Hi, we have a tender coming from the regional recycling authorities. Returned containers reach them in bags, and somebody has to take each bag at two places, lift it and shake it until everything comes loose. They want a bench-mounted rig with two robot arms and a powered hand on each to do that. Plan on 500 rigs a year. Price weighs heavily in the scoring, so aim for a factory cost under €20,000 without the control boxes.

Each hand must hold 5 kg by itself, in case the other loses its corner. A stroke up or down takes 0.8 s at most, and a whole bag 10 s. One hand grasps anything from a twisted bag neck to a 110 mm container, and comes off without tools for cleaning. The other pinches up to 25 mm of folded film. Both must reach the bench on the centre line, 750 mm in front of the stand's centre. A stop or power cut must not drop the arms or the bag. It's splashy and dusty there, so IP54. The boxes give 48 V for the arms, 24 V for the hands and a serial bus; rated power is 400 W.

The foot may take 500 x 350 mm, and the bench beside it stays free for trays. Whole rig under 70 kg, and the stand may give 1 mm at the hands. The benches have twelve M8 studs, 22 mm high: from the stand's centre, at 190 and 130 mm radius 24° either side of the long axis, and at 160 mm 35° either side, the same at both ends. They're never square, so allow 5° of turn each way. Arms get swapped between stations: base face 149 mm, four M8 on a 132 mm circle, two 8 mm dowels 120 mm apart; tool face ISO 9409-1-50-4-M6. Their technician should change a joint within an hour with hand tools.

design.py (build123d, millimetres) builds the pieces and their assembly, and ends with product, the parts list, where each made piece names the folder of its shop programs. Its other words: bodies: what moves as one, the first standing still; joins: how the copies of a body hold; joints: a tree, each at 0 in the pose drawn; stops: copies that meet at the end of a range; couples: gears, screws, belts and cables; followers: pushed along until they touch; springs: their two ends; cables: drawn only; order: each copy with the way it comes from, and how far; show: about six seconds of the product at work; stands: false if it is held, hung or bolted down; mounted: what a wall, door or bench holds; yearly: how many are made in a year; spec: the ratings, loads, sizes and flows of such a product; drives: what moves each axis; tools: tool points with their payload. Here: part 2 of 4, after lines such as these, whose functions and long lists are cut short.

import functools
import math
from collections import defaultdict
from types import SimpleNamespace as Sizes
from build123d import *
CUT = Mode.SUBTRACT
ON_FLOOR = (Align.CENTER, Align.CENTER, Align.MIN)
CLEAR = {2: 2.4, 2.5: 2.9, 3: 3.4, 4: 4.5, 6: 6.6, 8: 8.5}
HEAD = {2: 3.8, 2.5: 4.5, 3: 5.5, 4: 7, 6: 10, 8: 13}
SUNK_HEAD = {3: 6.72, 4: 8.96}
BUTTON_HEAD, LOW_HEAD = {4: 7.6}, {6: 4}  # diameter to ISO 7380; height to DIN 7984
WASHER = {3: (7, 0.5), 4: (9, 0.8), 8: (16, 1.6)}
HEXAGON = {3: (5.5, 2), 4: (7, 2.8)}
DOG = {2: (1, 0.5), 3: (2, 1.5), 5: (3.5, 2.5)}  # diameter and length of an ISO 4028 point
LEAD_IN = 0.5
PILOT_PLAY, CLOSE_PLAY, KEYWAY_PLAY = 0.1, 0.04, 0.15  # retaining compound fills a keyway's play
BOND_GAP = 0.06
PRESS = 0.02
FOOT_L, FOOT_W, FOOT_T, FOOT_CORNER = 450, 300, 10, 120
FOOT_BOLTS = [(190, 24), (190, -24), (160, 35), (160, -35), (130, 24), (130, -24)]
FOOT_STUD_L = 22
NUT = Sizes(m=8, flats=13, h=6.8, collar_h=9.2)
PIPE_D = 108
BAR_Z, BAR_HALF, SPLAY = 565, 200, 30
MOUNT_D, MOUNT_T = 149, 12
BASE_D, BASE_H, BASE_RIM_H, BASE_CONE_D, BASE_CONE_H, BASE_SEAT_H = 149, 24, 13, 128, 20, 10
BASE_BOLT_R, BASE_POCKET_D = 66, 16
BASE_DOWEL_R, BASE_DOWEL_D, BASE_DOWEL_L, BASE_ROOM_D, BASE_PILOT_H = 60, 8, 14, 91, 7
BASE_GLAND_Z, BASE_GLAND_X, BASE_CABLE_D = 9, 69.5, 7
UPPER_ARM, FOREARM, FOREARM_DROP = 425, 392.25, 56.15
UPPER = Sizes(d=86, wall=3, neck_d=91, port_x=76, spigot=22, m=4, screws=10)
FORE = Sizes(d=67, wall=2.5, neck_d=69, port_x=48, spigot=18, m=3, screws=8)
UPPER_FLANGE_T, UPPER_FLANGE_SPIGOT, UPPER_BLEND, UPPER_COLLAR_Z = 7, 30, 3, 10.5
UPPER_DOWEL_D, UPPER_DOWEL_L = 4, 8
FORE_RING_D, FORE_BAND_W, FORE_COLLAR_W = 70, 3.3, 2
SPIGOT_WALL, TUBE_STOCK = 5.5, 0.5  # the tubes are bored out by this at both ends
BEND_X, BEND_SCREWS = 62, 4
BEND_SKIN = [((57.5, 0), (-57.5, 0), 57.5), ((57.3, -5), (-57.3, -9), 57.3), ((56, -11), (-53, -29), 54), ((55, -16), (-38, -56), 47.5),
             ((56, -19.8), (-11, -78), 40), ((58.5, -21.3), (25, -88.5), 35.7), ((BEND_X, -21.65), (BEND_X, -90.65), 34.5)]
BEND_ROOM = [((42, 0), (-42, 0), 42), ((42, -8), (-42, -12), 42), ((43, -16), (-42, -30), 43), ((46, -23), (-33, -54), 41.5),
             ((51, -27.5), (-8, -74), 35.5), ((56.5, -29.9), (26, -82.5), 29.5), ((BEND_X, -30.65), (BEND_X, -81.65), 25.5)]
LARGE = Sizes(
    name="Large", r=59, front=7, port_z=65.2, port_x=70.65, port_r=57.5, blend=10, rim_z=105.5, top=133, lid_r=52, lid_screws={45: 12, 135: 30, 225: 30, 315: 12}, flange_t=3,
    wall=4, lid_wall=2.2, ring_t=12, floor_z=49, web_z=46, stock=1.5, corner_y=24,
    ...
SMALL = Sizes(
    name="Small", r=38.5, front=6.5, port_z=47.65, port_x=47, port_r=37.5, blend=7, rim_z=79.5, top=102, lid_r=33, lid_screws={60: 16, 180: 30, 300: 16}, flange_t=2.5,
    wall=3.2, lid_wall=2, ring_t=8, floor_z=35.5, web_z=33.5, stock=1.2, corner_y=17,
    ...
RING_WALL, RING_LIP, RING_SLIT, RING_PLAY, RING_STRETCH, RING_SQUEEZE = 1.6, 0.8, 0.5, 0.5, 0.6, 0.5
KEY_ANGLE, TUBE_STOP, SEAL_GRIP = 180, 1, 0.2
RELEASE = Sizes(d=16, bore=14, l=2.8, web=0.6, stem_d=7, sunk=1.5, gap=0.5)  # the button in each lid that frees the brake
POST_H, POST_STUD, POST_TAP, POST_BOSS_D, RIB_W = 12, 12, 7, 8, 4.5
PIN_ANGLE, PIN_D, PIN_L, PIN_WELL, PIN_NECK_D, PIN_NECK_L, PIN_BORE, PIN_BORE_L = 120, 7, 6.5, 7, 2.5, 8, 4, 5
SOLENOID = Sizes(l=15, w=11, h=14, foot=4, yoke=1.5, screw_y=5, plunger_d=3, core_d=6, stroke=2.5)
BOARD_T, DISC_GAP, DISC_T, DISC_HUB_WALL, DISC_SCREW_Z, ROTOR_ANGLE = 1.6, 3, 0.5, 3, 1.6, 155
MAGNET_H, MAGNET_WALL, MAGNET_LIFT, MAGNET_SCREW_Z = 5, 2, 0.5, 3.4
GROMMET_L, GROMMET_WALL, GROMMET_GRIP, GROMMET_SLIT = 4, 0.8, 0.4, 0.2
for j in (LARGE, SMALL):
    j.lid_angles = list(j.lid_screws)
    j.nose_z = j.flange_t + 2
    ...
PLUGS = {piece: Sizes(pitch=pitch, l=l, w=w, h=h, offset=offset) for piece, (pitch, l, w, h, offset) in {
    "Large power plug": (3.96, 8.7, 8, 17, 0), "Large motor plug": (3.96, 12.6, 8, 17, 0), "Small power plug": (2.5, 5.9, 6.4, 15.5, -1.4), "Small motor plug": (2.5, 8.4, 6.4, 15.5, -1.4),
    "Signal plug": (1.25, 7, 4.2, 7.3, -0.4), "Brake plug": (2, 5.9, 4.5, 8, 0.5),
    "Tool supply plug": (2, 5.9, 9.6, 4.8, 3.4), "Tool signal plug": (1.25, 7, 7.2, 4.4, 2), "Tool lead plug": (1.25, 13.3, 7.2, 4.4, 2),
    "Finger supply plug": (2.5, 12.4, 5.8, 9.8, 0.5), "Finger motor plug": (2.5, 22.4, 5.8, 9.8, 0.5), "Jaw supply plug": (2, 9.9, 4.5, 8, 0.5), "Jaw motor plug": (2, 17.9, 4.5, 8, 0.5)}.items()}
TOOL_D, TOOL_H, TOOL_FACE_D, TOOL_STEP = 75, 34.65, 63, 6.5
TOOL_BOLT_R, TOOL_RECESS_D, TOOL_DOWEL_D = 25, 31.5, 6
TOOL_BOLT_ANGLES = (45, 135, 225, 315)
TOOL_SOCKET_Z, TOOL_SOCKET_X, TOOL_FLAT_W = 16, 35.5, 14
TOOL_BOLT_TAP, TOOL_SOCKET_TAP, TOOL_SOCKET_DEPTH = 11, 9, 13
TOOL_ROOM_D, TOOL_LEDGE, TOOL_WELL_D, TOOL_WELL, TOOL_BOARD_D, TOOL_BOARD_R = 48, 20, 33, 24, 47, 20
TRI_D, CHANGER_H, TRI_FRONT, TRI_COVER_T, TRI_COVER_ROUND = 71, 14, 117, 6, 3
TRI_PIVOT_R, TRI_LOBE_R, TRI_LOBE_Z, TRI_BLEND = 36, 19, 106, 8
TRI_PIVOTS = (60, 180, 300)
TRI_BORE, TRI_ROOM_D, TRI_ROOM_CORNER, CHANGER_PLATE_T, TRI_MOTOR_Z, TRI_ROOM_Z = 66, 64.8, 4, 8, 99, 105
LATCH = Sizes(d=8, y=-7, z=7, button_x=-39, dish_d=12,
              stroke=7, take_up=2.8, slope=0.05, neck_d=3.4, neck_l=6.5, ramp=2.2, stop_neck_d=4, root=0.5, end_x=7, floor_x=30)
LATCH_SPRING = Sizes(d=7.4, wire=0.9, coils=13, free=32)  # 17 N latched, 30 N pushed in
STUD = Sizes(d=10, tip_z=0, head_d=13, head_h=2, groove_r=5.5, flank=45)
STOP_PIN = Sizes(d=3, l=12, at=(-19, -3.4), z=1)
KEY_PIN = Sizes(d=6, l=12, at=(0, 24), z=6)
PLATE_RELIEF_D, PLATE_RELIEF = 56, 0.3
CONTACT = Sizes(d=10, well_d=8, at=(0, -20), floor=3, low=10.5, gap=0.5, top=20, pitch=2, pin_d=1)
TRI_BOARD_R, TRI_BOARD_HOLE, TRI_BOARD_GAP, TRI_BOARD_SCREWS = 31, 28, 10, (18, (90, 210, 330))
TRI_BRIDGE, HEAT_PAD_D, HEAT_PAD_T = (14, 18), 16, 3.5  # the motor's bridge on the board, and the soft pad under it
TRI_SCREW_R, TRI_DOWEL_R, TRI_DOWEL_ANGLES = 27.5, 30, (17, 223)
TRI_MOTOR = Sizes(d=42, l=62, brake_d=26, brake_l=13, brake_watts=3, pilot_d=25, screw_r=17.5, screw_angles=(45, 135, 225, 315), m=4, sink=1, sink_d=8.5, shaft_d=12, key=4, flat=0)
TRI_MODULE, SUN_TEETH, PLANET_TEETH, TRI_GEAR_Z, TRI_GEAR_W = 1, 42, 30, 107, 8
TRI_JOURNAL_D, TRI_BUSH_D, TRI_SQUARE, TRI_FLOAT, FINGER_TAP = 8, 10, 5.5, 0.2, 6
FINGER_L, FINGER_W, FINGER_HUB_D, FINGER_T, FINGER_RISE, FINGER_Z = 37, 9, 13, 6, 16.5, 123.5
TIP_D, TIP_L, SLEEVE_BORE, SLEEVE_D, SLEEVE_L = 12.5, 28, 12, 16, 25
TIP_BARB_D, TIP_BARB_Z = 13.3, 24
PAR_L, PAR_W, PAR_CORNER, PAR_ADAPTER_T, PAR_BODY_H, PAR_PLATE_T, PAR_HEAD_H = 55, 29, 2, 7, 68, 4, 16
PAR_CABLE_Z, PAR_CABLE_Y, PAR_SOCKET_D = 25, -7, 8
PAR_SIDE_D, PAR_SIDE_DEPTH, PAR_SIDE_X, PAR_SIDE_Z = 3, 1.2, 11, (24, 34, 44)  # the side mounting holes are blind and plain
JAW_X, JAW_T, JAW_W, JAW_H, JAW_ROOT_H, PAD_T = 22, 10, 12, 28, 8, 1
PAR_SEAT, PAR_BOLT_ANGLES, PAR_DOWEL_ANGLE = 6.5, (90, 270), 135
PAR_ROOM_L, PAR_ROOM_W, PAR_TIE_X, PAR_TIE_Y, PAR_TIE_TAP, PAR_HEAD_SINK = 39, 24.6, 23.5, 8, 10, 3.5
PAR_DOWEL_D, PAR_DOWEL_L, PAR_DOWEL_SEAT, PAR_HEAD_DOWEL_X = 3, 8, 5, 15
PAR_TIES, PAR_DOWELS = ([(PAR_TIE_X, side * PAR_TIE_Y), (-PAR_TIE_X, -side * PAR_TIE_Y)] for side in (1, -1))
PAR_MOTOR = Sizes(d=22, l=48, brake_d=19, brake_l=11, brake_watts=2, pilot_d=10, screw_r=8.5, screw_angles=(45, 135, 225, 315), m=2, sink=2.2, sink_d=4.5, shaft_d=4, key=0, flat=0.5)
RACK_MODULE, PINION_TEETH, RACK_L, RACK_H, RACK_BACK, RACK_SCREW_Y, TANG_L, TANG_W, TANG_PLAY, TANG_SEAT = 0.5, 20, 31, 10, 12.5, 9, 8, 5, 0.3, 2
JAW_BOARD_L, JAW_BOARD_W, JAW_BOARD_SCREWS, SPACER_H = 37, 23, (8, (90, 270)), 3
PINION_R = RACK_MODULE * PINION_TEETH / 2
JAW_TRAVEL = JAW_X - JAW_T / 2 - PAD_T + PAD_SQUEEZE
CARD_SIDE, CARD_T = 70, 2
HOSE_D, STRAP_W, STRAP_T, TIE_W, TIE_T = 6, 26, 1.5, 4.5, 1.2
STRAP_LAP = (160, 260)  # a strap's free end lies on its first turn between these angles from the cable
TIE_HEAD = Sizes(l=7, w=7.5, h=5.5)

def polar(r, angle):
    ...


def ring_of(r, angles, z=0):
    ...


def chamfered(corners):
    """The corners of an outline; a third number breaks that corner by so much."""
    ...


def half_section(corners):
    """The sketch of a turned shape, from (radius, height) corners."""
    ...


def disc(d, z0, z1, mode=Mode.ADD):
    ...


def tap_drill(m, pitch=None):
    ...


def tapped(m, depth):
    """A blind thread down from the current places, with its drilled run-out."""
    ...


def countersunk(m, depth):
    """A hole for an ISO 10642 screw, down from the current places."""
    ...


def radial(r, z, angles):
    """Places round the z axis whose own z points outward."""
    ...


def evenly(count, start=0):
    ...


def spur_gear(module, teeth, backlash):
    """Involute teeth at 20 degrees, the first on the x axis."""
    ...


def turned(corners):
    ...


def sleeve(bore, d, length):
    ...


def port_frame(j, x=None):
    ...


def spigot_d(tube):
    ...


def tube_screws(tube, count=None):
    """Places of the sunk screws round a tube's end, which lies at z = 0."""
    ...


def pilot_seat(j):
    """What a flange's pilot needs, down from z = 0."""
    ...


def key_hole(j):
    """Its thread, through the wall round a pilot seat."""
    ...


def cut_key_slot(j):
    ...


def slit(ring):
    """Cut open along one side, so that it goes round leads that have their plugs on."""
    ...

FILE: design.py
def make_circlip(j):
    """DIN 471, as it sits in its groove."""
    r, lug = j.groove_d / 2, j.clip_lug
    with BuildPart() as clip:
        with BuildSketch():
            with Locations((0, -j.clip_w / 4)):
                Circle(r + 0.75 * j.clip_w)
            with Locations((0, r + lug / 2 - 0.4)):
                RectangleRounded(2 * lug + 1, lug + 0.8, 1.2)
            Circle(r, mode=CUT)
            Rectangle(1, 2 * r, align=(Align.CENTER, Align.MIN), mode=CUT)
            with Locations(*[(side * (lug + 1) / 2, r + lug / 2) for side in (1, -1)]):
                Circle(0.23 * lug, mode=CUT)
        extrude(amount=j.clip_t)
    return clip.part


def make_encoder_disc(j):
    """Code disc with an index mark, on a hub that rests on the circlip; its set screw bears on the shaft's flat."""
    bore, r, h = (j.end_d + CLOSE_PLAY / 2) / 2, j.end_d / 2 + DISC_HUB_WALL, j.disc_z - j.hub_z
    with BuildPart() as code_disc:
        revolve(half_section([(bore, 0, 0.3), (r, 0), (r, h - DISC_T), (j.disc_r, h - DISC_T), (j.disc_r, h), (bore, h)]), Axis.Z)
        with Locations(*radial(r, DISC_SCREW_Z, [0])):
            disc(2, -DISC_HUB_WALL - 0.5, 0, CUT)
    return code_disc.part


def make_lead_bush(j):
    return slit(sleeve(j.lead_d, j.lead_hole_d + GROMMET_GRIP, j.shield_z - j.rear_z))


def make_magnet_ring(j):
    """On a hub with a set screw, so that it comes off when the gear is serviced. It tells which turn the motor is in; the code disc's index gives the rest."""
    with BuildPart() as ring:
        add(sleeve(j.tube_d + BOND_GAP, j.magnet_d, MAGNET_H))
        with Locations(*radial(j.magnet_d / 2, MAGNET_SCREW_Z, [0])):
            disc(2, -MAGNET_WALL - 0.5, 0, CUT)
    return ring.part


def make_plug(piece):
    """A socket with its plug in, as an envelope; the row of pins lies along y."""
    p = PLUGS[piece]
    with BuildPart() as plug:
        with Locations((p.offset, 0)):
            Box(p.w, p.l, p.h, align=ON_FLOOR)
        chamfer(plug.edges().group_by(Axis.Z)[-1], 0.5)
    return plug.part


def socket_plug(j, socket):
    """Power and signals have plugs of their own, small enough to pass the wire tube one after the other."""
    kinds = {"tube": f"{j.name} power", "port": f"{j.name} power", "wrists": "Small power", "motor": f"{j.name} motor", "brake": "Brake"}
    return kinds.get(socket, "Signal") + " plug"


def make_read_head():
    with BuildPart() as head:
        Box(4, 5, 1.7, align=ON_FLOOR)
    return head.part


def make_solenoid():
    """Open frame and coil."""
    s = SOLENOID
    with BuildPart() as solenoid:
        Box(s.w, s.l, s.h, align=ON_FLOOR)
        with Locations((0, 0, s.foot)):
            Box(s.w, s.l - 2 * s.yoke, s.h - s.foot - s.yoke, align=ON_FLOOR, mode=CUT)
        disc(s.w - 0.6, s.foot, s.h - s.yoke)
        disc(s.core_d + 0.2, s.foot, s.h - s.yoke, CUT)
        disc(s.plunger_d + 0.1, 0, s.h, CUT)
        with Locations((0, s.screw_y), (0, -s.screw_y)):
            disc(2, 0, s.foot, CUT)
    return solenoid.part


def make_plunger():
    """Drawn in, as under power, where it holds the brake pin down; its tail is the hand release."""
    s = SOLENOID
    with BuildPart() as plunger:
        disc(s.plunger_d, PIN_NECK_L - POST_H - BOARD_T, s.h + 1.5)
        disc(s.core_d, s.foot, s.h - s.yoke - s.stroke)
    return plunger.part


def make_standoff():
    with BuildPart() as standoff:
        with BuildSketch():
            RegularPolygon(2.5, 6, major_radius=False)
        extrude(amount=POST_H)
        disc(3, -POST_STUD, 0)
        disc(3, POST_H - 6, POST_H, CUT)
    return standoff.part


def make_link_screw(j):
    """Hexagon screw with a captive washer; origin under the washer."""
    (washer_d, washer_t), (flats, head_h) = WASHER[j.m], HEXAGON[j.m]
    with BuildPart() as screw:
        disc(washer_d, 0, washer_t)
        disc(j.m, washer_t - j.link_l, 0)
        with BuildSketch(Plane.XY.offset(washer_t)):
            RegularPolygon(flats / 2, 6, major_radius=False)
        extrude(amount=head_h)
    return screw.part


def make_screw(m, length, kind="cap"):
    """Cap, low cap, pan, button or sunk head, with its socket."""
    head_h = {"cap": m, "low": LOW_HEAD.get(m), "pan": 0.8 * m, "button": 0.55 * m, "sunk": 0}[kind]
    if kind == "sunk":
        head = [(m / 2, (m - SUNK_HEAD[m]) / 2), (SUNK_HEAD[m] / 2, 0)]
    elif kind == "button":
        head = [(m / 2, 0), (BUTTON_HEAD[m] / 2, 0), (BUTTON_HEAD[m] / 2, 0.15 * head_h), (0.45 * BUTTON_HEAD[m], 0.4 * head_h), (0.45 * m, head_h)]
    else:
        head = [(m / 2, 0), (HEAD[m] / 2, 0), (HEAD[m] / 2, head_h, 0.3 * m if kind == "pan" else 0.1 * m)]
    with BuildPart() as screw:
        revolve(half_section([(0, -length), (m / 2, -length, 0.12 * m), *head, (0, head_h)]), Axis.Z)
        with BuildSketch(Plane.XY.offset(head_h)):
            RegularPolygon(0.36 * m, 6, major_radius=False)
        extrude(amount=-0.45 * m, mode=CUT)
    return screw.part


def make_set_screw(m, length, dog=True):
    """With a dog point or a flat one; origin on the socket's end."""
    dog_d, dog_l = DOG[m]
    tip = [(dog_d / 2, -length), (dog_d / 2, dog_l - length), (m / 2, dog_l - length)] if dog else [(m / 2, -length, 0.12 * m)]
    with BuildPart() as screw:
        revolve(half_section([(0, -length), *tip, (m / 2, 0), (0, 0)]), Axis.Z)
        with BuildSketch():
            RegularPolygon(0.24 * m, 6, major_radius=False)
        extrude(amount=-0.4 * m, mode=CUT)
    return screw.part


def make_lock_nut():
    with BuildPart() as nut:
        with BuildSketch():
            RegularPolygon(NUT.flats / 2, 6, major_radius=False)
        extrude(amount=NUT.h)
        revolve(half_section([(0, NUT.h), (NUT.flats / 2 - 0.4, NUT.h), (NUT.flats / 2 - 0.4, NUT.collar_h, 0.9), (0, NUT.collar_h)]), Axis.Z)
        disc(NUT.m, 0, NUT.collar_h, CUT)
    return nut.part


def make_stud(m, length):
    return turned([(0, 0), (m / 2, 0, 0.12 * m), (m / 2, -length, 0.12 * m), (0, -length)])


def make_dowel(d, length):
    return turned([(0, 0), (d / 2, 0, d / 10), (d / 2, length, d / 10), (0, length)])


# ---------------------------------------------------------------- Links

def base_section():
    bore, room, seat_z = LARGE.pilot_d / 2, BASE_ROOM_D / 2, BASE_H - BASE_PILOT_H
    return [(bore, seat_z), (room, seat_z - room + bore), (room, 0, LEAD_IN), (BASE_D / 2, 0, LEAD_IN), (BASE_D / 2, BASE_RIM_H), (BASE_CONE_D / 2, BASE_CONE_H), (LARGE.port_r, BASE_CONE_H), (LARGE.port_r, BASE_H, 0.3), (bore, BASE_H, LEAD_IN)]


def make_base_bracket():
    with BuildPart() as base:
        revolve(half_section(base_section()), Axis.Z)
        with BuildSketch(Plane.XY.offset(BASE_SEAT_H)):
            with PolarLocations(BASE_BOLT_R + 6, 4, 45):
                SlotCenterToCenter(12, BASE_POCKET_D)
        extrude(amount=BASE_H, mode=CUT)
        with Locations(*ring_of(BASE_BOLT_R, evenly(4, 45))):
            disc(CLEAR[8], 0, BASE_SEAT_H, CUT)
        with Locations(*ring_of(BASE_DOWEL_R, (90, 270))):
            disc(BASE_DOWEL_D + 0.05, 0, BASE_DOWEL_L / 2 + 1, CUT)
        with Locations(*ring_of(LARGE.link_r, LARGE.link_screws, BASE_H)):
            tapped(LARGE.m, 10)
        with Locations((0, 0, BASE_H)):
            add(key_hole(LARGE), mode=CUT)
            with Locations(*radial(LARGE.port_r - 0.5, -LARGE.key_z, [KEY_ANGLE])):
                disc(LARGE.key_m + 1, 0, BASE_H, CUT)
        with Locations(*radial(BASE_GLAND_X, BASE_GLAND_Z, [180])):
            Box(2 * BASE_H, BASE_D, 10, align=ON_FLOOR, mode=CUT)
            tapped(12, 10)
            disc(tap_drill(12), -BASE_GLAND_X, 0, CUT)
    return base.part


def make_base_gland():
    """Angled gland: the thread points to -z, the cable leaves along y."""
    with BuildPart() as gland:
        with BuildSketch():
            RegularPolygon(7.5, 6, major_radius=False, rotation=30)
        extrude(amount=4)
        disc(12, -8, 0)
        disc(14, 4, 21)
        fillet(gland.edges().sort_by(Axis.Z)[-1], 3)
        with Locations(Pos(0, 0, 13) * Rot(-90, 0, 0)):
            disc(12, 0, 12)
            disc(14, 12, 22)
            disc(BASE_CABLE_D + 0.5, -3, 22, CUT)
        disc(BASE_CABLE_D + 0.5, -8, 16, CUT)
    return gland.part


def upper_flange_section():
    pilot_r, spigot_r, top = (LARGE.pilot_d - PILOT_PLAY) / 2, spigot_d(UPPER) / 2, UPPER_COLLAR_Z + UPPER_FLANGE_SPIGOT
    return [(spigot_r - 3, -LARGE.pilot_h, LEAD_IN), (pilot_r, -LARGE.pilot_h, LEAD_IN), (pilot_r, 0), (LARGE.port_r, 0, 0.3), (LARGE.port_r, UPPER_FLANGE_T, 1.5), (UPPER.d / 2, UPPER_FLANGE_T),
            (UPPER.d / 2, UPPER_COLLAR_Z), (spigot_r, UPPER_COLLAR_Z), (spigot_r, top, 1), (spigot_r - 3, top, LEAD_IN)]


def upper_dowels(z):
    """Two dowels, flush with the tube, clock it to the flange and back up the bond."""
    return radial(UPPER.d / 2 - 0.1, z, (0, 180))


UPPER_TUBE_L = UPPER_ARM - LARGE.port_x - UPPER_COLLAR_Z - UPPER.port_x
FLANGE_DOWELS, TUBE_DOWELS = upper_dowels(UPPER_COLLAR_Z + UPPER_FLANGE_SPIGOT / 2), upper_dowels(UPPER_TUBE_L - UPPER_FLANGE_SPIGOT / 2)


def make_upper_flange():
    with BuildPart() as flange:
        revolve(half_section(upper_flange_section()), Axis.Z)
        fillet([e for e in flange.edges().filter_by(GeomType.CIRCLE) if abs(e.radius - UPPER.d / 2) + abs(e.arc_center.Z - UPPER_FLANGE_T) < 0.01], UPPER_BLEND)
        with Locations(*ring_of(LARGE.link_r, LARGE.link_screws)):
            disc(CLEAR[LARGE.m], 0, UPPER_FLANGE_T, CUT)
        with Locations(*FLANGE_DOWELS):
            disc(UPPER_DOWEL_D - PRESS, -UPPER_DOWEL_L, 0, CUT)
        cut_key_slot(LARGE)
    return flange.part


FORE_TUBE_L = FOREARM - BEND_X - FORE.port_x


def fore_tube_screws():
    return [*tube_screws(FORE), *[Pos(0, 0, FORE_TUBE_L) * Rot(180, 0, 0) * place for place in tube_screws(FORE, BEND_SCREWS)]]


def arm_tube_section(tube, length):
    seat, bore, depth = tube.d / 2 - tube.wall, tube.d / 2 - tube.wall - TUBE_STOCK, (UPPER_FLANGE_SPIGOT if tube is UPPER else tube.spigot) + 1
    return [(seat, 0, LEAD_IN), (tube.d / 2, 0), (tube.d / 2, length), (seat, length, LEAD_IN), (seat, length - depth), (bore, length - depth - TUBE_STOCK), (bore, depth + TUBE_STOCK), (seat, depth)]


def make_arm_tube(tube, length, screws, dowels=()):
    """z runs from the outer joint toward the base."""
    with BuildPart() as arm:
        revolve(half_section(arm_tube_section(tube, length)), Axis.Z)
        with Locations(*screws):
            countersunk(tube.m, tube.wall + 1)
        for place in dowels:
            with Locations(place):
                disc(UPPER_DOWEL_D, -tube.wall - 1, 1, CUT)
    return arm.part


def fore_collar_section():
    bore = (FORE.d + BOND_GAP) / 2
    return [(bore, 0), (FORE_RING_D / 2, 0), (FORE_RING_D / 2, FORE_COLLAR_W, 0.3), (bore, FORE_COLLAR_W)]


def make_fore_collar():
    """The bright bead at the forearm's wrist end; it is bonded on, so that the tube needn't be turned down from a thicker one."""
    return turned(fore_collar_section())


def make_fore_band():
    """Seals the seam between the tube and the wrist's neck, squeezed between that and the collar."""
    return sleeve(FORE.d - RING_STRETCH, FORE_RING_D - RING_STRETCH, FORE_BAND_W + RING_SQUEEZE)


def bend_loft(rows):
    sections = []
    for (x0, z0), (x1, z1), half_width in rows:
        across = Vector(x0 - x1, 0, z0 - z1)
        with BuildSketch(Plane(((x0 + x1) / 2, 0, (z0 + z1) / 2), x_dir=across, z_dir=(-across.Z, 0, across.X))) as section:
            Circle(1)
            scale(by=(across.length / 2, half_width, 1))
        sections.append(section.sketch)
    with BuildPart() as bend:
        loft(sections)
    return bend.part


BEND_END = Pos(BEND_X, 0, -FOREARM_DROP) * Rot(0, 90, 0)


def make_elbow_counterpart():
    """Turns from the elbow's flange into the forearm tube."""
    with BuildPart() as bend:
        add(bend_loft(BEND_SKIN))
        with Locations(BEND_END):
            add(turned([(0, 0), (spigot_d(FORE) / 2, 0), (spigot_d(FORE) / 2, FORE.spigot, LEAD_IN), (0, FORE.spigot)]))
        add(bend_loft(BEND_ROOM), mode=CUT)
        with Locations(BEND_END):
            disc(2 * BEND_ROOM[-1][2], 0, FORE.spigot, CUT)
            with Locations(*tube_screws(FORE, BEND_SCREWS)):
                disc(FORE.m, -FORE.wall - SPIGOT_WALL - 1, 0, CUT)
        add(pilot_seat(LARGE), mode=CUT)
        add(key_hole(LARGE), mode=CUT)
        with Locations(*ring_of(LARGE.link_r, LARGE.link_screws)):
            tapped(LARGE.m, 9.5)
    return bend.part


def tool_flange_section():
    """z = 0 on the face toward the wrist; the tool face lies below."""
    pilot_r, step = SMALL.pilot_d / 2, TOOL_STEP - TOOL_H
    return [(0, step), (TOOL_RECESS_D / 2, step), (TOOL_RECESS_D / 2, -TOOL_H, LEAD_IN), (TOOL_FACE_D / 2, -TOOL_H, LEAD_IN), (TOOL_FACE_D / 2, step), (TOOL_D / 2, step, 2), (TOOL_D / 2, 0, 0.3),
            (pilot_r, 0, LEAD_IN), (pilot_r, -SMALL.pilot_h - 0.5), (TOOL_ROOM_D / 2, -SMALL.pilot_h - 0.5), (TOOL_ROOM_D / 2, -TOOL_LEDGE), (TOOL_WELL_D / 2, -TOOL_LEDGE),
            (TOOL_WELL_D / 2, -TOOL_WELL), (0, -TOOL_WELL)]


TOOL_FACE = Pos(0, 0, -TOOL_H) * Rot(180, 0, 0)


def make_tool_flange():
    with BuildPart() as flange:
        revolve(half_section(tool_flange_section()), Axis.Z)
        with Locations(*ring_of(SMALL.link_r, SMALL.link_screws)):
            tapped(SMALL.m, 6.5)
        add(key_hole(SMALL), mode=CUT)
        with Locations(*ring_of(TOOL_BOARD_R, (90, 270), -TOOL_LEDGE)):
            tapped(2.5, 5.5)
        with Locations(TOOL_FACE):
            with Locations(*ring_of(TOOL_BOLT_R, TOOL_BOLT_ANGLES)):
                tapped(6, TOOL_BOLT_TAP)
            with Locations((TOOL_BOLT_R, 0)):
                disc(TOOL_DOWEL_D, -6, 0, CUT)
        with Locations(*radial(TOOL_SOCKET_X, -TOOL_SOCKET_Z, [0])):
            Box(TOOL_FLAT_W, TOOL_D, 5, align=ON_FLOOR, mode=CUT)
            disc(8, -TOOL_SOCKET_TAP, 0, CUT)
            disc(tap_drill(8, 1), -TOOL_SOCKET_DEPTH, 0, CUT)
    return flange.part


def make_tool_board():
    with BuildPart() as board:
        disc(TOOL_BOARD_D, 0, BOARD_T)
        with Locations(*ring_of(TOOL_BOARD_R, (90, 270))):
            disc(2.7, 0, BOARD_T, CUT)
    return board.part


def make_tool_socket():
    """Eight-pin M8 socket under its cap."""
    with BuildPart() as socket:
        with BuildSketch():
            RegularPolygon(5, 6, major_radius=False)
        extrude(amount=3)
        disc(8, -8, 0)
        disc(9, 3, 9)
        fillet(socket.edges().sort_by(Axis.Z)[-1], 2)
    return socket.part


# ---------------------------------------------------------------- Three-finger gripper

def tool_holes(seat_z, thickness, dowel_angle=0, bolt_angles=TOOL_BOLT_ANGLES):
    """Cuts the ISO 9409 bolt and dowel holes into an adapter."""
    with Locations(*ring_of(TOOL_BOLT_R, bolt_angles)):
        disc(CLEAR[6], 0, thickness, CUT)
        disc(HEAD[6] + 0.5, seat_z, thickness, CUT)
    with Locations(polar(TOOL_BOLT_R, dowel_angle)):
        disc(TOOL_DOWEL_D + 0.05, 0, 4.5, CUT)


CHANGER_TOP = CHANGER_H + CHANGER_PLATE_T
CHANGER_SEAT, CHANGER_GLAND_ANGLE, CHANGER_GLAND_Z, CHANGER_GLAND_X, CHANGER_GLAND_DEPTH = 7.5, 270, 7, 34, 13
LATCH_AXIS = Pos(0, LATCH.y, LATCH.z) * Rot(0, 90, 0)  # its z is the changer's x
WEDGE_R = (LATCH.d - CLOSE_PLAY) / 2 - LATCH.slope * LATCH.take_up  # the bar's radius where it meets the stud
GROOVE_MIDDLE = Vector(-LATCH.y, LATCH.z) + Vector(*polar(STUD.groove_r - WEDGE_R, STUD.flank))  # radius and height of the stud's groove


def changer_section():
    pilot_r = (TOOL_RECESS_D - PILOT_PLAY) / 2
    return [(0, -4), (pilot_r, -4, LEAD_IN), (pilot_r, 0), (TRI_D / 2, 0, LEAD_IN), (TRI_D / 2, CHANGER_H, 0.8), (0, CHANGER_H)]


def make_changer():
    """The arm's half of the quick changer: its middle bore takes the gripper's stud, and the latch bar crosses it."""
    with BuildPart() as changer:
        revolve(half_section(changer_section()), Axis.Z)
        tool_holes(CHANGER_SEAT, CHANGER_H)
        add(turned([(0, STUD.tip_z - 0.5), (STUD.d / 2, STUD.tip_z - 0.5), (STUD.d / 2, CHANGER_H - LEAD_IN), (STUD.d / 2 + LEAD_IN, CHANGER_H), (0, CHANGER_H)]), mode=CUT)
        with Locations(STOP_PIN.at):
            disc(STOP_PIN.d - PRESS, 0, CHANGER_H, CUT)
        with Locations(KEY_PIN.at):
            disc(KEY_PIN.d - PRESS, KEY_PIN.z, CHANGER_H, CUT)
        with Locations(CONTACT.at):
            disc(CONTACT.d, CONTACT.low, CHANGER_H, CUT)
            disc(CONTACT.well_d, CONTACT.floor, CHANGER_H, CUT)
        with Locations(LATCH_AXIS):
            disc(LATCH.d, -TRI_D, LATCH.floor_x, CUT)
            disc(LATCH.dish_d, -TRI_D, LATCH.button_x + LATCH.stroke, CUT)
        with Locations(*radial(CHANGER_GLAND_X, CHANGER_GLAND_Z, [CHANGER_GLAND_ANGLE])):
            disc(12, 0, 5, CUT)
            disc(8, -8, 0, CUT)
            disc(tap_drill(8, 1), -CHANGER_GLAND_DEPTH, 0, CUT)
    return changer.part

def latch_necks():
    """Diameter, from and to: the neck in which the stop pin ends the stroke and keeps the bar in, and the one that lets the stud pass."""
    pin_x, ramp_x = STOP_PIN.at[0], -LATCH.take_up - LATCH.ramp
    return [(LATCH.stop_neck_d, pin_x - STOP_PIN.d / 2 - LATCH.stroke, pin_x + STOP_PIN.d / 2 + LATCH.take_up), (LATCH.neck_d, ramp_x - LATCH.neck_l, ramp_x)]


def latch_wedge():
    """The small and the large end of the bar's taper."""
    return [(WEDGE_R + LATCH.slope * x, x) for x in (-LATCH.take_up, LATCH.take_up)]


def latch_bar_section():
    r = (LATCH.d - CLOSE_PLAY) / 2
    return [(0, LATCH.button_x), (r, LATCH.button_x, 0.8), (r, LATCH.end_x, 0.3), (0, LATCH.end_x)]


def make_latch_bar():
    """Its outer end is the button: pushed in, a neck lets the stud pass. Let go, the ramp draws the stud down and the spring drives the greased taper home on the groove's flank.
    At 1 in 20 it locks itself, pulls the plate onto the changer with about 45 N, and takes up 0.2 mm either way in the height of the groove."""
    (stop_d, stop_from, stop_to), (neck_d, neck_from, neck_to) = latch_necks()
    with BuildPart() as bar:
        revolve(half_section(latch_bar_section()), Axis.Z)
        with Locations((0, 0, stop_from)):
            add(sleeve(stop_d, LATCH.d, stop_to - stop_from), mode=CUT)
        revolve(half_section([(LATCH.d, neck_from), (neck_d / 2, neck_from), (neck_d / 2, neck_to), *latch_wedge(), (LATCH.d, LATCH.take_up)]), Axis.Z, mode=CUT)
        fillet([e for e in bar.edges().filter_by(GeomType.CIRCLE) if e.radius < stop_d / 2 + 0.01 and e.arc_center.Z < neck_to - 0.01], LATCH.root)
    return bar.part


def make_latch_spring():
    return sleeve(LATCH_SPRING.d - 2 * LATCH_SPRING.wire, LATCH_SPRING.d, LATCH.floor_x - LATCH.end_x)


def stud_section(stock=0):
    free, tight, neck = (STUD.d - CLOSE_PLAY) / 2 + stock, (STUD.d + 1.5 * PRESS) / 2 + stock, CHANGER_TOP - STUD.head_h
    return [(0, STUD.tip_z), (free, STUD.tip_z, 0.8), (free, CHANGER_H), (tight, CHANGER_H + 0.5), (tight, neck), (STUD.head_d / 2, neck), (STUD.head_d / 2, CHANGER_TOP, 0.3), (0, CHANGER_TOP)]


def make_latch_stud():
    """Pressed into the plate from inside, so that the load draws its head onto its seat. The bar bears on the lower flank of its groove only."""
    with BuildPart() as stud:
        revolve(half_section(stud_section()), Axis.Z)
        with Locations((0, 0, GROOVE_MIDDLE.Y)):
            Torus(GROOVE_MIDDLE.X, STUD.groove_r, mode=CUT)
    return stud.part


def changer_screws():
    return radial(TRI_D / 2 - 0.1, CHANGER_H + CHANGER_PLATE_T / 2 + 0.5, evenly(3))


def changer_plate_section():
    r = (TRI_BORE - PILOT_PLAY) / 2
    return [(0, CHANGER_H), (r, CHANGER_H, 0.3), (r, CHANGER_TOP, 0.3), (0, CHANGER_TOP)]


def make_changer_plate():
    """The gripper's half: it shuts the body and carries the board. It bears on its rim, round the stud, so it can't rock; the key pin lets it on one way only."""
    with BuildPart() as plate:
        revolve(half_section(changer_plate_section()), Axis.Z)
        disc(PLATE_RELIEF_D, CHANGER_H, CHANGER_H + PLATE_RELIEF, CUT)
        disc(STUD.d, CHANGER_H, CHANGER_TOP, CUT)
        disc(STUD.head_d + 0.5, CHANGER_TOP - STUD.head_h, CHANGER_TOP, CUT)
        with Locations(KEY_PIN.at):
            disc(KEY_PIN.d + CLOSE_PLAY / 2, CHANGER_H, KEY_PIN.z + KEY_PIN.l + 1, CUT)
        with Locations(CONTACT.at):
            disc(CONTACT.d, CHANGER_H, CONTACT.top, CUT)
            disc(CONTACT.well_d, CHANGER_H, CHANGER_TOP, CUT)
        with Locations(*ring_of(*TRI_BOARD_SCREWS, CHANGER_TOP)):
            tapped(2.5, 5)
        with Locations(*changer_screws()):
            tapped(3, 11.5)
    return plate.part


def make_spring_contacts():
    """Four sprung pins in a round insulator, at their working height. It is bonded onto a shoulder that takes their push, and so are the pads."""
    with BuildPart() as block:
        disc(CONTACT.d - BOND_GAP, CONTACT.low, CHANGER_H - CONTACT.gap)
        with GridLocations(CONTACT.pitch, 1, 4, 1):
            disc(CONTACT.pin_d, CONTACT.low, CHANGER_H + CONTACT.gap)
    return block.part


def make_contact_pads():
    with BuildPart() as block:
        disc(CONTACT.d - BOND_GAP, CHANGER_H + CONTACT.gap, CONTACT.top)
    return block.part


def make_angled_plug():
    """M8 socket with an angled cable plug on it; the cable leaves along y."""
    with BuildPart() as plug:
        disc(8, -6, 0)
        disc(10.5, 0, 16)
        fillet(plug.edges().sort_by(Axis.Z)[-1], 3)
        with Locations(Pos(0, 0, 10) * Rot(-90, 0, 0)):
            disc(9, 0, 18)
    return plug.part


def trefoil():
    with BuildSketch() as outline:
        Circle(TRI_D / 2)
        with Locations(*ring_of(TRI_PIVOT_R, TRI_PIVOTS)):
            Circle(TRI_LOBE_R)
        fillet([v for v in outline.vertices() if abs(math.hypot(v.X, v.Y) - TRI_D / 2) < 0.01 and abs(v.Y) > 0.01], TRI_BLEND)
    return outline.sketch


def gear_room(stock=0):
    with BuildSketch() as outline:
        Circle(TRI_MODULE * (SUN_TEETH / 2 + 1) + 1 - stock)
        with Locations(*ring_of(TRI_PIVOT_R, TRI_PIVOTS)):
            Circle(TRI_MODULE * (PLANET_TEETH / 2 + 1) + 0.6 - stock)
    return outline.sketch


def tri_skin(front):
    """The barrel with three domed lobes blended into it."""
    with BuildPart() as lobe:
        with BuildSketch(Plane.XZ):
            with BuildLine():
                Polyline((-TRI_LOBE_R, TRI_LOBE_Z), (-TRI_LOBE_R, front), (0, front), (0, TRI_LOBE_Z - TRI_LOBE_R))
                RadiusArc((0, TRI_LOBE_Z - TRI_LOBE_R), (-TRI_LOBE_R, TRI_LOBE_Z), TRI_LOBE_R)
            make_face()
        revolve(axis=Axis.Z)
    with BuildPart() as skin:
        disc(TRI_D, CHANGER_H, front)
        with PolarLocations(TRI_PIVOT_R, 3, TRI_PIVOTS[0]):
            add(lobe.part)
        upright = [e for e in skin.edges().filter_by(Axis.Z) if abs(e.length - (front - TRI_LOBE_Z)) < 0.01 and abs(math.hypot(e.center().X, e.center().Y) - TRI_D / 2) < 0.01]
        fillet([*skin.edges().filter_by(GeomType.BSPLINE), *upright], TRI_BLEND)
    return skin.part


def tri_motor_room(rear=CHANGER_H):
    return turned([(0, rear), (TRI_ROOM_D / 2, rear), (TRI_ROOM_D / 2, TRI_MOTOR_Z, TRI_ROOM_CORNER), (0, TRI_MOTOR_Z)])


def make_tri_body():
    with BuildPart() as body:
        add(tri_skin(TRI_FRONT))
        add(tri_motor_room(), mode=CUT)
        disc(TRI_BORE, CHANGER_H, CHANGER_TOP, CUT)
        extrude(Plane.XY.offset(TRI_ROOM_Z) * gear_room(), amount=TRI_FRONT - TRI_ROOM_Z, mode=CUT)
        disc(TRI_MOTOR.pilot_d, TRI_MOTOR_Z, TRI_ROOM_Z, CUT)
        with Locations(*ring_of(TRI_PIVOT_R, TRI_PIVOTS)):
            disc(TRI_BUSH_D, TRI_ROOM_Z - 5.5, TRI_ROOM_Z, CUT)
        with Locations(*ring_of(TRI_MOTOR.screw_r, TRI_MOTOR.screw_angles, TRI_ROOM_Z)):
            disc(CLEAR[TRI_MOTOR.m], TRI_MOTOR_Z - TRI_ROOM_Z, 0, CUT)
            disc(TRI_MOTOR.sink_d, -TRI_MOTOR.sink, 0, CUT)
        with Locations(*ring_of(TRI_SCREW_R, evenly(3), TRI_FRONT)):
            tapped(4, 9)
        with Locations(*ring_of(TRI_DOWEL_R, TRI_DOWEL_ANGLES, TRI_FRONT)):
            disc(3 - PRESS, -5, 0, CUT)
        with Locations(*changer_screws()):
            countersunk(3, 5)
    return body.part


def make_tri_cover():
    with BuildPart() as cover:
        extrude(trefoil(), amount=TRI_COVER_T)
        fillet(cover.edges().group_by(Axis.Z)[-1], TRI_COVER_ROUND)
        with Locations(*ring_of(TRI_PIVOT_R, TRI_PIVOTS)):
            disc(TRI_BUSH_D, 0, TRI_COVER_T, CUT)
        with Locations(*ring_of(TRI_SCREW_R, evenly(3), TRI_COVER_T)):
            countersunk(4, TRI_COVER_T)
        with Locations(*ring_of(TRI_DOWEL_R, TRI_DOWEL_ANGLES)):
            disc(3.05, 0, TRI_COVER_T, CUT)
    return cover.part


def make_bush():
    return turned([(TRI_JOURNAL_D / 2, 0), (7.5, 0), (7.5, 1), (TRI_BUSH_D / 2 + PRESS, 1), (TRI_BUSH_D / 2 + PRESS, 6, 0.3), (TRI_JOURNAL_D / 2, 6)])


def make_gear_motor(motor):
    """Planetary gearhead, servo motor and encoder in one case, with a spring-applied brake on its tail; origin on its front face."""
    with BuildPart() as case:
        revolve(half_section([(0, -motor.l), (motor.d / 2 - 1, -motor.l, 1), (motor.d / 2 - 1, -motor.l * 0.45), (motor.d / 2, -motor.l * 0.45), (motor.d / 2, 0, LEAD_IN),
                              (motor.pilot_d / 2 - 0.02, 0), (motor.pilot_d / 2 - 0.02, 2, 0.3), (motor.shaft_d / 2 + 0.02, 2), (motor.shaft_d / 2 + 0.02, -8), (0, -8)]), Axis.Z)
        disc(motor.brake_d, -motor.l - motor.brake_l, -motor.l)
        chamfer(case.edges().sort_by(Axis.Z)[0], LEAD_IN)
        with Locations(*ring_of(motor.screw_r, motor.screw_angles)):
            disc(motor.m, -6, 0, CUT)
    return case.part


def shaft_end(motor, play=0):
    """The section of a gearhead's shaft, with its DIN 6885 key or its flat; with play, the hole that takes it."""
    r = (motor.shaft_d + play) / 2
    with BuildSketch() as section:
        Circle(r)
        if motor.key:
            Rectangle(motor.shaft_d / 2 + motor.key * (0.45 if play else 0.375), motor.key + (KEYWAY_PLAY if play else 0), align=(Align.MIN, Align.CENTER))
        else:
            with Locations((r - motor.flat, 0)):
                Rectangle(r, 2 * r, align=(Align.MIN, Align.CENTER), mode=CUT)
    return section.sketch


def make_motor_output(motor, length, seat_from):
    with BuildPart() as shaft:
        disc(motor.shaft_d, -7.9, seat_from)
        extrude(Plane.XY.offset(seat_from) * shaft_end(motor), amount=length - seat_from)
    return shaft.part


def make_keyed_gear(module, teeth, width, motor):
    with BuildPart() as gear:
        extrude(spur_gear(module, teeth, 0.06 * module), amount=width)
        extrude(shaft_end(motor, CLOSE_PLAY), amount=width, mode=CUT)
    return gear.part


def finger_gear_section(stock=0):
    journal, collar, tip = (TRI_JOURNAL_D - CLOSE_PLAY) / 2 + stock, 6, TRI_MODULE * (PLANET_TEETH / 2 + 1)
    low, high, end = TRI_ROOM_Z + 1 + TRI_FLOAT, TRI_FRONT - 1 - TRI_FLOAT, FINGER_Z + FINGER_T - 0.5
    return [(0, TRI_ROOM_Z - 5), (journal, TRI_ROOM_Z - 5, LEAD_IN), (journal, low), (collar, low), (collar, TRI_GEAR_Z), (tip, TRI_GEAR_Z), (tip, TRI_GEAR_Z + TRI_GEAR_W), (collar, TRI_GEAR_Z + TRI_GEAR_W),
            (collar, high), (journal, high), (journal, end), (0, end)]


def make_finger_gear():
    """Gear and shaft in one; the finger sits on its square."""
    with BuildPart() as gear:
        revolve(half_section(finger_gear_section()), Axis.Z)
        disc(40, TRI_GEAR_Z, TRI_GEAR_Z + TRI_GEAR_W, CUT)
        extrude(Plane.XY.offset(TRI_GEAR_Z) * spur_gear(TRI_MODULE, PLANET_TEETH, 0.06 * TRI_MODULE), amount=TRI_GEAR_W)
        with BuildSketch(Plane.XY.offset(FINGER_Z)):
            Circle(TRI_JOURNAL_D)
            Rectangle(TRI_SQUARE - CLOSE_PLAY, TRI_SQUARE - CLOSE_PLAY, mode=CUT)
        extrude(amount=FINGER_T, mode=CUT)
        with Locations((0, 0, FINGER_Z + FINGER_T - 0.5)):
            tapped(3, FINGER_TAP)
    return gear.part


def finger_blank():
    """A cranked arm from the pivot to the tip."""
    knee = FINGER_HUB_D / 2 + 0.5
    with BuildPart() as finger:
        with BuildSketch(Plane.XZ):
            Polygon((-knee, 0), (knee + 2, 0), (FINGER_L - knee, FINGER_RISE), (FINGER_L + knee, FINGER_RISE), (FINGER_L + knee, FINGER_RISE + FINGER_T),
                    (FINGER_L - knee - 2, FINGER_RISE + FINGER_T), (knee, FINGER_T), (-knee, FINGER_T), align=None)
        extrude(amount=FINGER_HUB_D, both=True)
        with BuildSketch():
            with Locations((0, 0), (FINGER_L, 0)):
                Circle(FINGER_HUB_D / 2)
            Rectangle(FINGER_L, FINGER_W, align=(Align.MIN, Align.CENTER))
        extrude(amount=FINGER_RISE + FINGER_T, mode=Mode.INTERSECT)
    return finger.part


def make_finger():
    with BuildPart() as finger:
        add(finger_blank())
        Box(TRI_SQUARE, TRI_SQUARE, FINGER_T, align=ON_FLOOR, mode=CUT)
        with Locations((FINGER_L, 0)):
            disc(CLEAR[4], FINGER_RISE, FINGER_RISE + FINGER_T, CUT)
    return finger.part


def fingertip_section():
    """A barb keeps the sleeve from being pulled off."""
    return [(0, 0), (TIP_D / 2, 0, LEAD_IN), (TIP_D / 2, TIP_BARB_Z), (TIP_BARB_D / 2, TIP_BARB_Z), (TIP_BARB_D / 2, TIP_BARB_Z + 0.5), (TIP_D / 2 - 0.5, TIP_L), (0, TIP_L)]


def make_fingertip():
    with BuildPart() as tip:
        revolve(half_section(fingertip_section()), Axis.Z)
        with Locations(Rot(180, 0, 0)):
            tapped(4, 8)
    return tip.part


def make_tip_sleeve():
    return sleeve(SLEEVE_BORE, SLEEVE_D, SLEEVE_L)


def tri_board_outline():
    """A ring round the brake, wider than the motor, so that its sockets stand beside that; the contacts' lead comes up through its gap."""
    with BuildSketch() as outline:
        Circle(TRI_BOARD_R)
        Circle(TRI_BOARD_HOLE / 2, mode=CUT)
        Rectangle(TRI_BOARD_GAP, TRI_BOARD_R, align=(Align.CENTER, Align.MAX), mode=CUT)
    return outline.sketch


def make_heat_pad():
    """Takes the bridge's loss from the board's underside into the changer plate. The board's screws squeeze it to the spacers' height."""
    with BuildPart() as pad:
        disc(HEAT_PAD_D, 0, HEAT_PAD_T)
    return pad.part


def jaw_board_outline():
    with BuildSketch() as outline:
        RectangleRounded(JAW_BOARD_L, JAW_BOARD_W, 2)
    return outline.sketch


def make_gripper_board(outline, screws):
    with BuildPart() as board:
        extrude(outline, amount=BOARD_T)
        with Locations(*ring_of(*screws)):
            disc(2.7, 0, BOARD_T, CUT)
    return board.part


# ---------------------------------------------------------------- Parallel gripper

def par_adapter_section():
    pilot_r = (TOOL_RECESS_D - PILOT_PLAY) / 2
    return [(0, -4), (pilot_r, -4, LEAD_IN), (pilot_r, 0), (TOOL_FACE_D / 2, 0, 0.3), (TOOL_FACE_D / 2, PAR_ADAPTER_T, 0.3), (0, PAR_ADAPTER_T)]


def make_par_adapter():
    """Screwed to the body from behind. Its two bolts stand clear of the body's broad faces, so the gripper comes off whole."""
    with BuildPart() as adapter:
        revolve(half_section(par_adapter_section()), Axis.Z)
        tool_holes(PAR_SEAT, PAR_ADAPTER_T, PAR_DOWEL_ANGLE, PAR_BOLT_ANGLES)
        with Locations(*[Pos(*at, 0.1) * Rot(180, 0, 0) for at in PAR_TIES]):
            countersunk(3, PAR_ADAPTER_T)
        with Locations(*PAR_DOWELS):
            disc(PAR_DOWEL_D + CLOSE_PLAY / 2, 0, PAR_ADAPTER_T, CUT)
        with Locations(*ring_of(*JAW_BOARD_SCREWS, PAR_ADAPTER_T)):
            tapped(2.5, 4.2)
    return adapter.part


def par_outline():
    with BuildSketch() as outline:
        Rectangle(PAR_L, PAR_W)
        chamfer(outline.vertices(), PAR_CORNER)
    return outline.sketch


def par_profile():
    with BuildSketch() as profile:
        add(par_outline())
        RectangleRounded(PAR_ROOM_L, PAR_ROOM_W, 2, mode=CUT)
    return profile.sketch


PAR_SOCKET = Pos(PAR_L / 2, PAR_CABLE_Y, PAR_CABLE_Z - PAR_ADAPTER_T) * Rot(0, 90, 0)


def make_par_body():
    with BuildPart() as body:
        extrude(par_profile(), amount=PAR_BODY_H)
        with Locations(*[Pos(*at) * Rot(180, 0, 0) for at in PAR_TIES]):
            tapped(3, PAR_TIE_TAP)
        with Locations(*PAR_DOWELS):
            disc(PAR_DOWEL_D - PRESS, 0, PAR_DOWEL_SEAT, CUT)
            disc(PAR_DOWEL_D - PRESS, PAR_BODY_H - PAR_DOWEL_SEAT, PAR_BODY_H, CUT)
        with Locations(*ring_of(PAR_TIE_X, (0, 180), PAR_BODY_H)):
            tapped(3, 9.5)
        with Locations(PAR_SOCKET):
            disc(PAR_SOCKET_D, -9, 0, CUT)
        with Locations(*[Pos(x, side * PAR_W / 2, z) * Rot(-90 * side, 0, 0) for side in (1, -1) for x in (PAR_SIDE_X, -PAR_SIDE_X) for z in PAR_SIDE_Z]):
            disc(PAR_SIDE_D, -PAR_SIDE_DEPTH, 0, CUT)
    return body.part


def make_strain_relief():
    """Grips the cable's jacket; the cores go on through its thread."""
    return turned([(2, -8), (PAR_SOCKET_D / 2, -8), (PAR_SOCKET_D / 2, 0), (5.2, 0), (5.2, 7), (4.6, 8), (4, 18), (HOSE_D / 2, 18), (HOSE_D / 2, 2), (2, 2)])


def make_par_plate():
    """Carries the motor and shuts the racks in. Its dowels set the guide head, and so the racks, true to the motor's pilot."""
    with BuildPart() as plate:
        extrude(par_outline(), amount=PAR_PLATE_T)
        disc(PAR_MOTOR.pilot_d, 0, PAR_PLATE_T, CUT)
        with Locations(*ring_of(PAR_HEAD_DOWEL_X, (0, 180))):
            disc(PAR_DOWEL_D - PRESS, 0, PAR_PLATE_T, CUT)
        with Locations(*PAR_DOWELS):
            disc(PAR_DOWEL_D + CLOSE_PLAY / 2, 0, PAR_PLATE_T, CUT)
        with Locations(*ring_of(PAR_TIE_X, (0, 180))):
            disc(CLEAR[3], 0, PAR_PLATE_T, CUT)
        with Locations(*ring_of(PAR_MOTOR.screw_r, PAR_MOTOR.screw_angles)):
            disc(CLEAR[PAR_MOTOR.m], 0, PAR_PLATE_T, CUT)
            disc(PAR_MOTOR.sink_d, PAR_PLATE_T - PAR_MOTOR.sink, PAR_PLATE_T, CUT)
    return plate.part


RACK_TIP = PINION_R - RACK_MODULE
CHANNEL_W, CHANNEL_Y, CHANNEL_H = RACK_BACK - RACK_TIP + 0.1, (RACK_BACK + RACK_TIP) / 2, RACK_H + 0.1
PINION_ROOM_D = 2 * (PINION_R + RACK_MODULE) + 1


def make_par_head():
    """Two hard anodised, greased channels guide the racks; the jaws' tangs reach them through slots, whose ends are the stops."""
    with BuildPart() as head:
        extrude(par_outline(), amount=PAR_HEAD_H)
        disc(PINION_ROOM_D, 0, CHANNEL_H, CUT)
        with Locations(*ring_of(PAR_HEAD_DOWEL_X, (0, 180))):
            disc(PAR_DOWEL_D + CLOSE_PLAY / 2, 0, PAR_DOWEL_SEAT, CUT)
        for side in (1, -1):
            with Locations((0, side * CHANNEL_Y)):
                Box(PAR_L, CHANNEL_W, CHANNEL_H, align=ON_FLOOR, mode=CUT)
            with BuildSketch():
                with Locations((side * (JAW_X - JAW_TRAVEL / 2), side * RACK_SCREW_Y)):
                    SlotOverall(JAW_TRAVEL + TANG_L, TANG_W + TANG_PLAY)
            extrude(amount=PAR_HEAD_H, mode=CUT)
        with Locations(*ring_of(PAR_TIE_X, (0, 180))):
            disc(CLEAR[3], 0, PAR_HEAD_H, CUT)
            disc(HEAD[3] + 0.5, PAR_HEAD_H - PAR_HEAD_SINK, PAR_HEAD_H, CUT)
    return head.part


def rack_gaps():
    pitch = math.pi * RACK_MODULE
    return [k * pitch for k in range(-1, int((JAW_TRAVEL + 3) / pitch) + 1)]


def make_rack():
    """As it lies with the jaw open; a gap faces the pinion at x = 0. A pocket keys the jaw against twisting."""
    m, lean = RACK_MODULE, math.tan(math.radians(20))
    half = math.pi * m / 4 + 0.03 * m
    with BuildPart() as rack:
        with BuildSketch():
            with Locations((PAR_L / 2, RACK_TIP)):
                Rectangle(RACK_L, RACK_BACK - RACK_TIP, align=(Align.MAX, Align.MIN))
            with Locations(*[(x, PINION_R) for x in rack_gaps()]):
                Polygon((-half - m * lean, -m), (half + m * lean, -m), (half - 1.25 * m * lean, 1.25 * m), (-half + 1.25 * m * lean, 1.25 * m), align=None, mode=CUT)
        extrude(amount=RACK_H)
        chamfer([e for e in rack.edges().filter_by(Axis.Y) if e.length > RACK_BACK - RACK_TIP - 0.01], LEAD_IN)
        with Locations((JAW_X, RACK_SCREW_Y)):
            disc(3, 0, RACK_H, CUT)
        with BuildSketch(Plane.XY.offset(RACK_H)):
            with Locations((JAW_X, RACK_SCREW_Y)):
                SlotOverall(TANG_L + CLOSE_PLAY, TANG_W + CLOSE_PLAY)
        extrude(amount=-TANG_SEAT, mode=CUT)
    return rack.part


TANG_H = PAR_HEAD_H - RACK_H + TANG_SEAT + 0.05
JAW_ROOT_Y = RACK_SCREW_Y + 5


def make_jaw():
    """Origin at the foot of the jaw, on the middle line of its finger; the tang sits in the rack's pocket."""
    with BuildPart() as jaw:
        with BuildSketch(Plane.YZ):
            Polygon(*chamfered([(-JAW_W / 2, 0), (JAW_ROOT_Y, 0), (JAW_ROOT_Y, JAW_ROOT_H), (JAW_W / 2, JAW_ROOT_H), (JAW_W / 2, JAW_H), (-JAW_W / 2, JAW_H)]), align=None)
        extrude(amount=JAW_T / 2, both=True)
        with BuildSketch():
            with Locations((0, RACK_SCREW_Y)):
                SlotOverall(TANG_L, TANG_W)
        extrude(amount=-TANG_H)
        with Locations((0, RACK_SCREW_Y)):
            disc(CLEAR[3], -TANG_H, JAW_ROOT_H, CUT)
    return jaw.part


PAD_H = JAW_H - JAW_ROOT_H


def make_jaw_pad():
    with BuildPart() as pad:
        with BuildSketch():
            RectangleRounded(PAD_H, JAW_W, 1)
        extrude(amount=PAD_T)
    return pad.part


# ---------------------------------------------------------------- Outside

def make_marker_card():
    with BuildPart() as card:
        with BuildSketch():
            RectangleRounded(CARD_SIDE, CARD_SIDE, 1)
            with Locations(polar(SMALL.pin_r, PIN_ANGLE)):
                Circle(RELEASE.d / 2 + 2, mode=CUT)  # leaves the lid's release button free
        extrude(amount=CARD_T)
    return card.part


def cable_band(tube_d, width, thickness, cable_d=HOSE_D):
    """A band drawn round a tube and the cable that lies on it at +x."""
    def loop(gap):
        r, hose_r, hose_x = tube_d / 2 + gap, cable_d / 2 + 0.2 + gap, tube_d / 2 + cable_d / 2 + 0.2
        a = math.degrees(math.acos((r - hose_r) / hose_x))
        on_hose = lambda angle: (hose_x + polar(hose_r, angle)[0], polar(hose_r, angle)[1])
        with BuildSketch() as outline:
            with BuildLine():
                ThreePointArc(polar(r, a), (-r, 0), polar(r, -a))
                Line(polar(r, -a), on_hose(-a))
                ThreePointArc(on_hose(-a), on_hose(0), on_hose(a))
                Line(on_hose(a), polar(r, a))
            make_face()
        return outline.sketch
    with BuildPart() as band:
        extrude(loop(thickness), amount=width / 2, both=True)
        extrude(loop(0), amount=width / 2, both=True, mode=CUT)
    return band.part


def make_strap(tube_d):
    """Hook and loop, shut on itself."""
    with BuildPart() as strap:
        add(cable_band(tube_d, STRAP_W, STRAP_T))
        with BuildSketch(Plane.XZ.rotated((0, 0, STRAP_LAP[0]))):
            with Locations((tube_d / 2 + STRAP_T / 2, 0)):
                Rectangle(1.5 * STRAP_T, STRAP_W, align=(Align.MIN, Align.CENTER))
        revolve(axis=Axis.Z, revolution_arc=STRAP_LAP[1] - STRAP_LAP[0])
    return strap.part


def make_tie(tube_d, head_angle, tail, cable_d=HOSE_D):
    """Its ratchet head stands at an angle from the cable."""
    with BuildPart() as tie:
        add(cable_band(tube_d, TIE_W, TIE_T, cable_d))
        with Locations(*radial(tube_d / 2, 0, [head_angle])):
            Box(TIE_HEAD.w, TIE_HEAD.l, TIE_HEAD.h, align=ON_FLOOR)
            Box(TIE_W, TIE_T, TIE_HEAD.h + tail, align=ON_FLOOR)
    return tie.part


def make_cable_tag():
    """A flag label folded round the cable."""
    with BuildPart() as tag:
        disc(HOSE_D + 1.2, -12, 12)
        Box(34, 0.6, 24, align=(Align.MIN, Align.CENTER, Align.CENTER))
        disc(HOSE_D, -12, 12, CUT)
    return tag.part


# ---------------------------------------------------------------- Where each copy stands, what holds it, and when it goes in

PLACES, BODIES = defaultdict(list), defaultdict(list, frame=[])
JOINS, JOINTS, COUPLES, FOLLOWERS, SPRINGS, DRIVES, STOPS, TOOLS, CABLES, ORDER = ([] for _ in range(10))
UP, DOWN, FLIP = (0, 0, 1), (0, 0, -1), Rot(180, 0, 0)


def point(frame, x=0, y=0, z=0):
    return [round(v, 3) for v in (frame * Pos(x, y, z)).position]


def heading(frame, way=UP):
    return [round(v, 6) for v in ((frame * Pos(*way)).position - frame.position).normalized()]


def put(piece, place, body):
    PLACES[piece].append(place)
    BODIES[body].append(f"{piece}-{len(PLACES[piece])}")
    return BODIES[body][-1]


def put_round(piece, frame, r, angles, z, body, turn=Rot(0, 0, 0)):
    return [put(piece, frame * Rot(0, 0, a) * Pos(r, 0, z) * turn, body) for a in angles]


def step(copies, frame=None, way=UP, travel=30, **more):
    copies = [copies] if isinstance(copies, str) else list(copies)
    return {"put": copies, **({"from": heading(frame, way), "travel": travel} if frame else {}), **more}


def screw_in(piece, places, body, travel=14):
    """Screws that each come along their own axis."""
    return [step(put(piece, place, body), place, UP, travel) for place in places]


def group(name, steps):
    ORDER.append({"group": name, "steps": steps})
    return "@" + name


def cable(d, finish, *through):
    CABLES.append({"d": d, "finish": finish, "through": list(through)})


def via(body, frame, at, way):
    return [body, point(frame, *at), heading(frame, way)]


def mount_frame(side):
    """On the face of a mount plate: z is the arm's first axis, x points down."""
    return Pos(side * BAR_HALF, 0, BAR_Z) * Rot(0, 0, -side * SPLAY) * Rot(0, side * 90, 0) * Rot(0, 0, 90 - side * 90) * Pos(0, 0, MOUNT_T)


def arm_frames(mount, q):
    """For each joint, the frames of its housing and of its output flange."""
    from_port = port_frame(SMALL).inverse()
    f1 = mount * Pos(0, 0, BASE_H)
    h1 = f1 * Rot(0, 0, q[0])
    f2 = h1 * port_frame(LARGE)
    h2 = f2 * Rot(0, 0, q[1])
    h3 = h2 * Pos(UPPER_ARM, 0, 0) * Rot(0, 0, 180)
    f3 = h3 * Rot(0, 0, q[2])
    h4 = f3 * Pos(FOREARM, 0, SMALL.port_z - FOREARM_DROP) * Rot(0, 180, 0)
    f4 = h4 * Rot(0, 0, q[3])
    h5 = f4 * from_port
    f5 = h5 * Rot(0, 0, q[4])
    h6 = f5 * from_port
    return [(h1, f1), (h2, f2), (h3, f3), (h4, f4), (h5, f5), (h6, h6 * Rot(0, 0, q[5]))]


def lay_pedestal():
    floor = Pos(0, 0, 0)
    plate = put("Foot plate", floor, "frame")
    column, bar = (put(piece, Pos(0, 0, BAR_Z), "frame") for piece in ("Column", "Crossbar"))
    ORDER.extend([step(plate), step(column, floor), step(bar, floor)])
    JOINS.extend([[column, plate, "weld"], [bar, column, "weld"]])  # MAG fillet welds throughout
    for a in evenly(4):
        gusset = put("Gusset", Rot(0, 0, a) * Pos(PIPE_D / 2, FOOT_T / 2, FOOT_T) * Rot(90, 0, 0), "frame")
        ORDER.append(step(gusset, Rot(0, 0, a), (1, 0, 0)))
        JOINS.extend([[gusset, column, "weld"], [gusset, plate, "weld"]])
    for side in (-1, 1):
        mount = put("Mount plate", mount_frame(side), "frame")
        ORDER.append(step(mount, mount_frame(side)))
        JOINS.append([mount, bar, "weld"])
    anchors = [polar(r, side + a) for side in (0, 180) for r, a in FOOT_BOLTS]
    studs, washers, nuts = ([put(piece, Pos(*at, z), "frame") for at in anchors] for piece, z in (("Bench stud", FOOT_STUD_L), ("Foot washer", FOOT_T), ("Foot nut", FOOT_T + WASHER[8][1])))
    ORDER.extend([step(studs, floor), step(washers, floor), step(nuts, floor)])
    return [plate, *studs]


def arch(joint, d, socket, pin, end):
    """A wire that rises from a plug, turns over at three diameters' radius and comes down at end."""
    j, plug, top = joint.j, PLUGS[socket_plug(joint.j, socket)], joint.j.board_z + BOARD_T
    start, end = Vector(*j.sockets[socket]) + Vector(0, pin * plug.pitch), Vector(*end)
    way, r, level = (end - start).normalized(), 3 * d + 0.1, top + PLUGS[socket_plug(j, "port")].h
    crest = [start + way * r, end - way * r] if (end - start).length > 2 * r + 2 else [(start + end) / 2]
    rise = r if len(crest) > 1 else max(r, (end - start).length / 2)
    points = [*[((start.X, start.Y, z), UP) for z in sorted({top + plug.h, level})], *[((p.X, p.Y, level + rise), tuple(way)) for p in crest], ((end.X, end.Y, level), DOWN)]
    return [via(joint.case, joint.h, at, toward) for at, toward in points]


def beside_the_flat(j):
    """The x of the gap between a board's flat and the housing, where the wires go down."""
    return (j.chord + j.r - j.wall) / 2 - 0.5
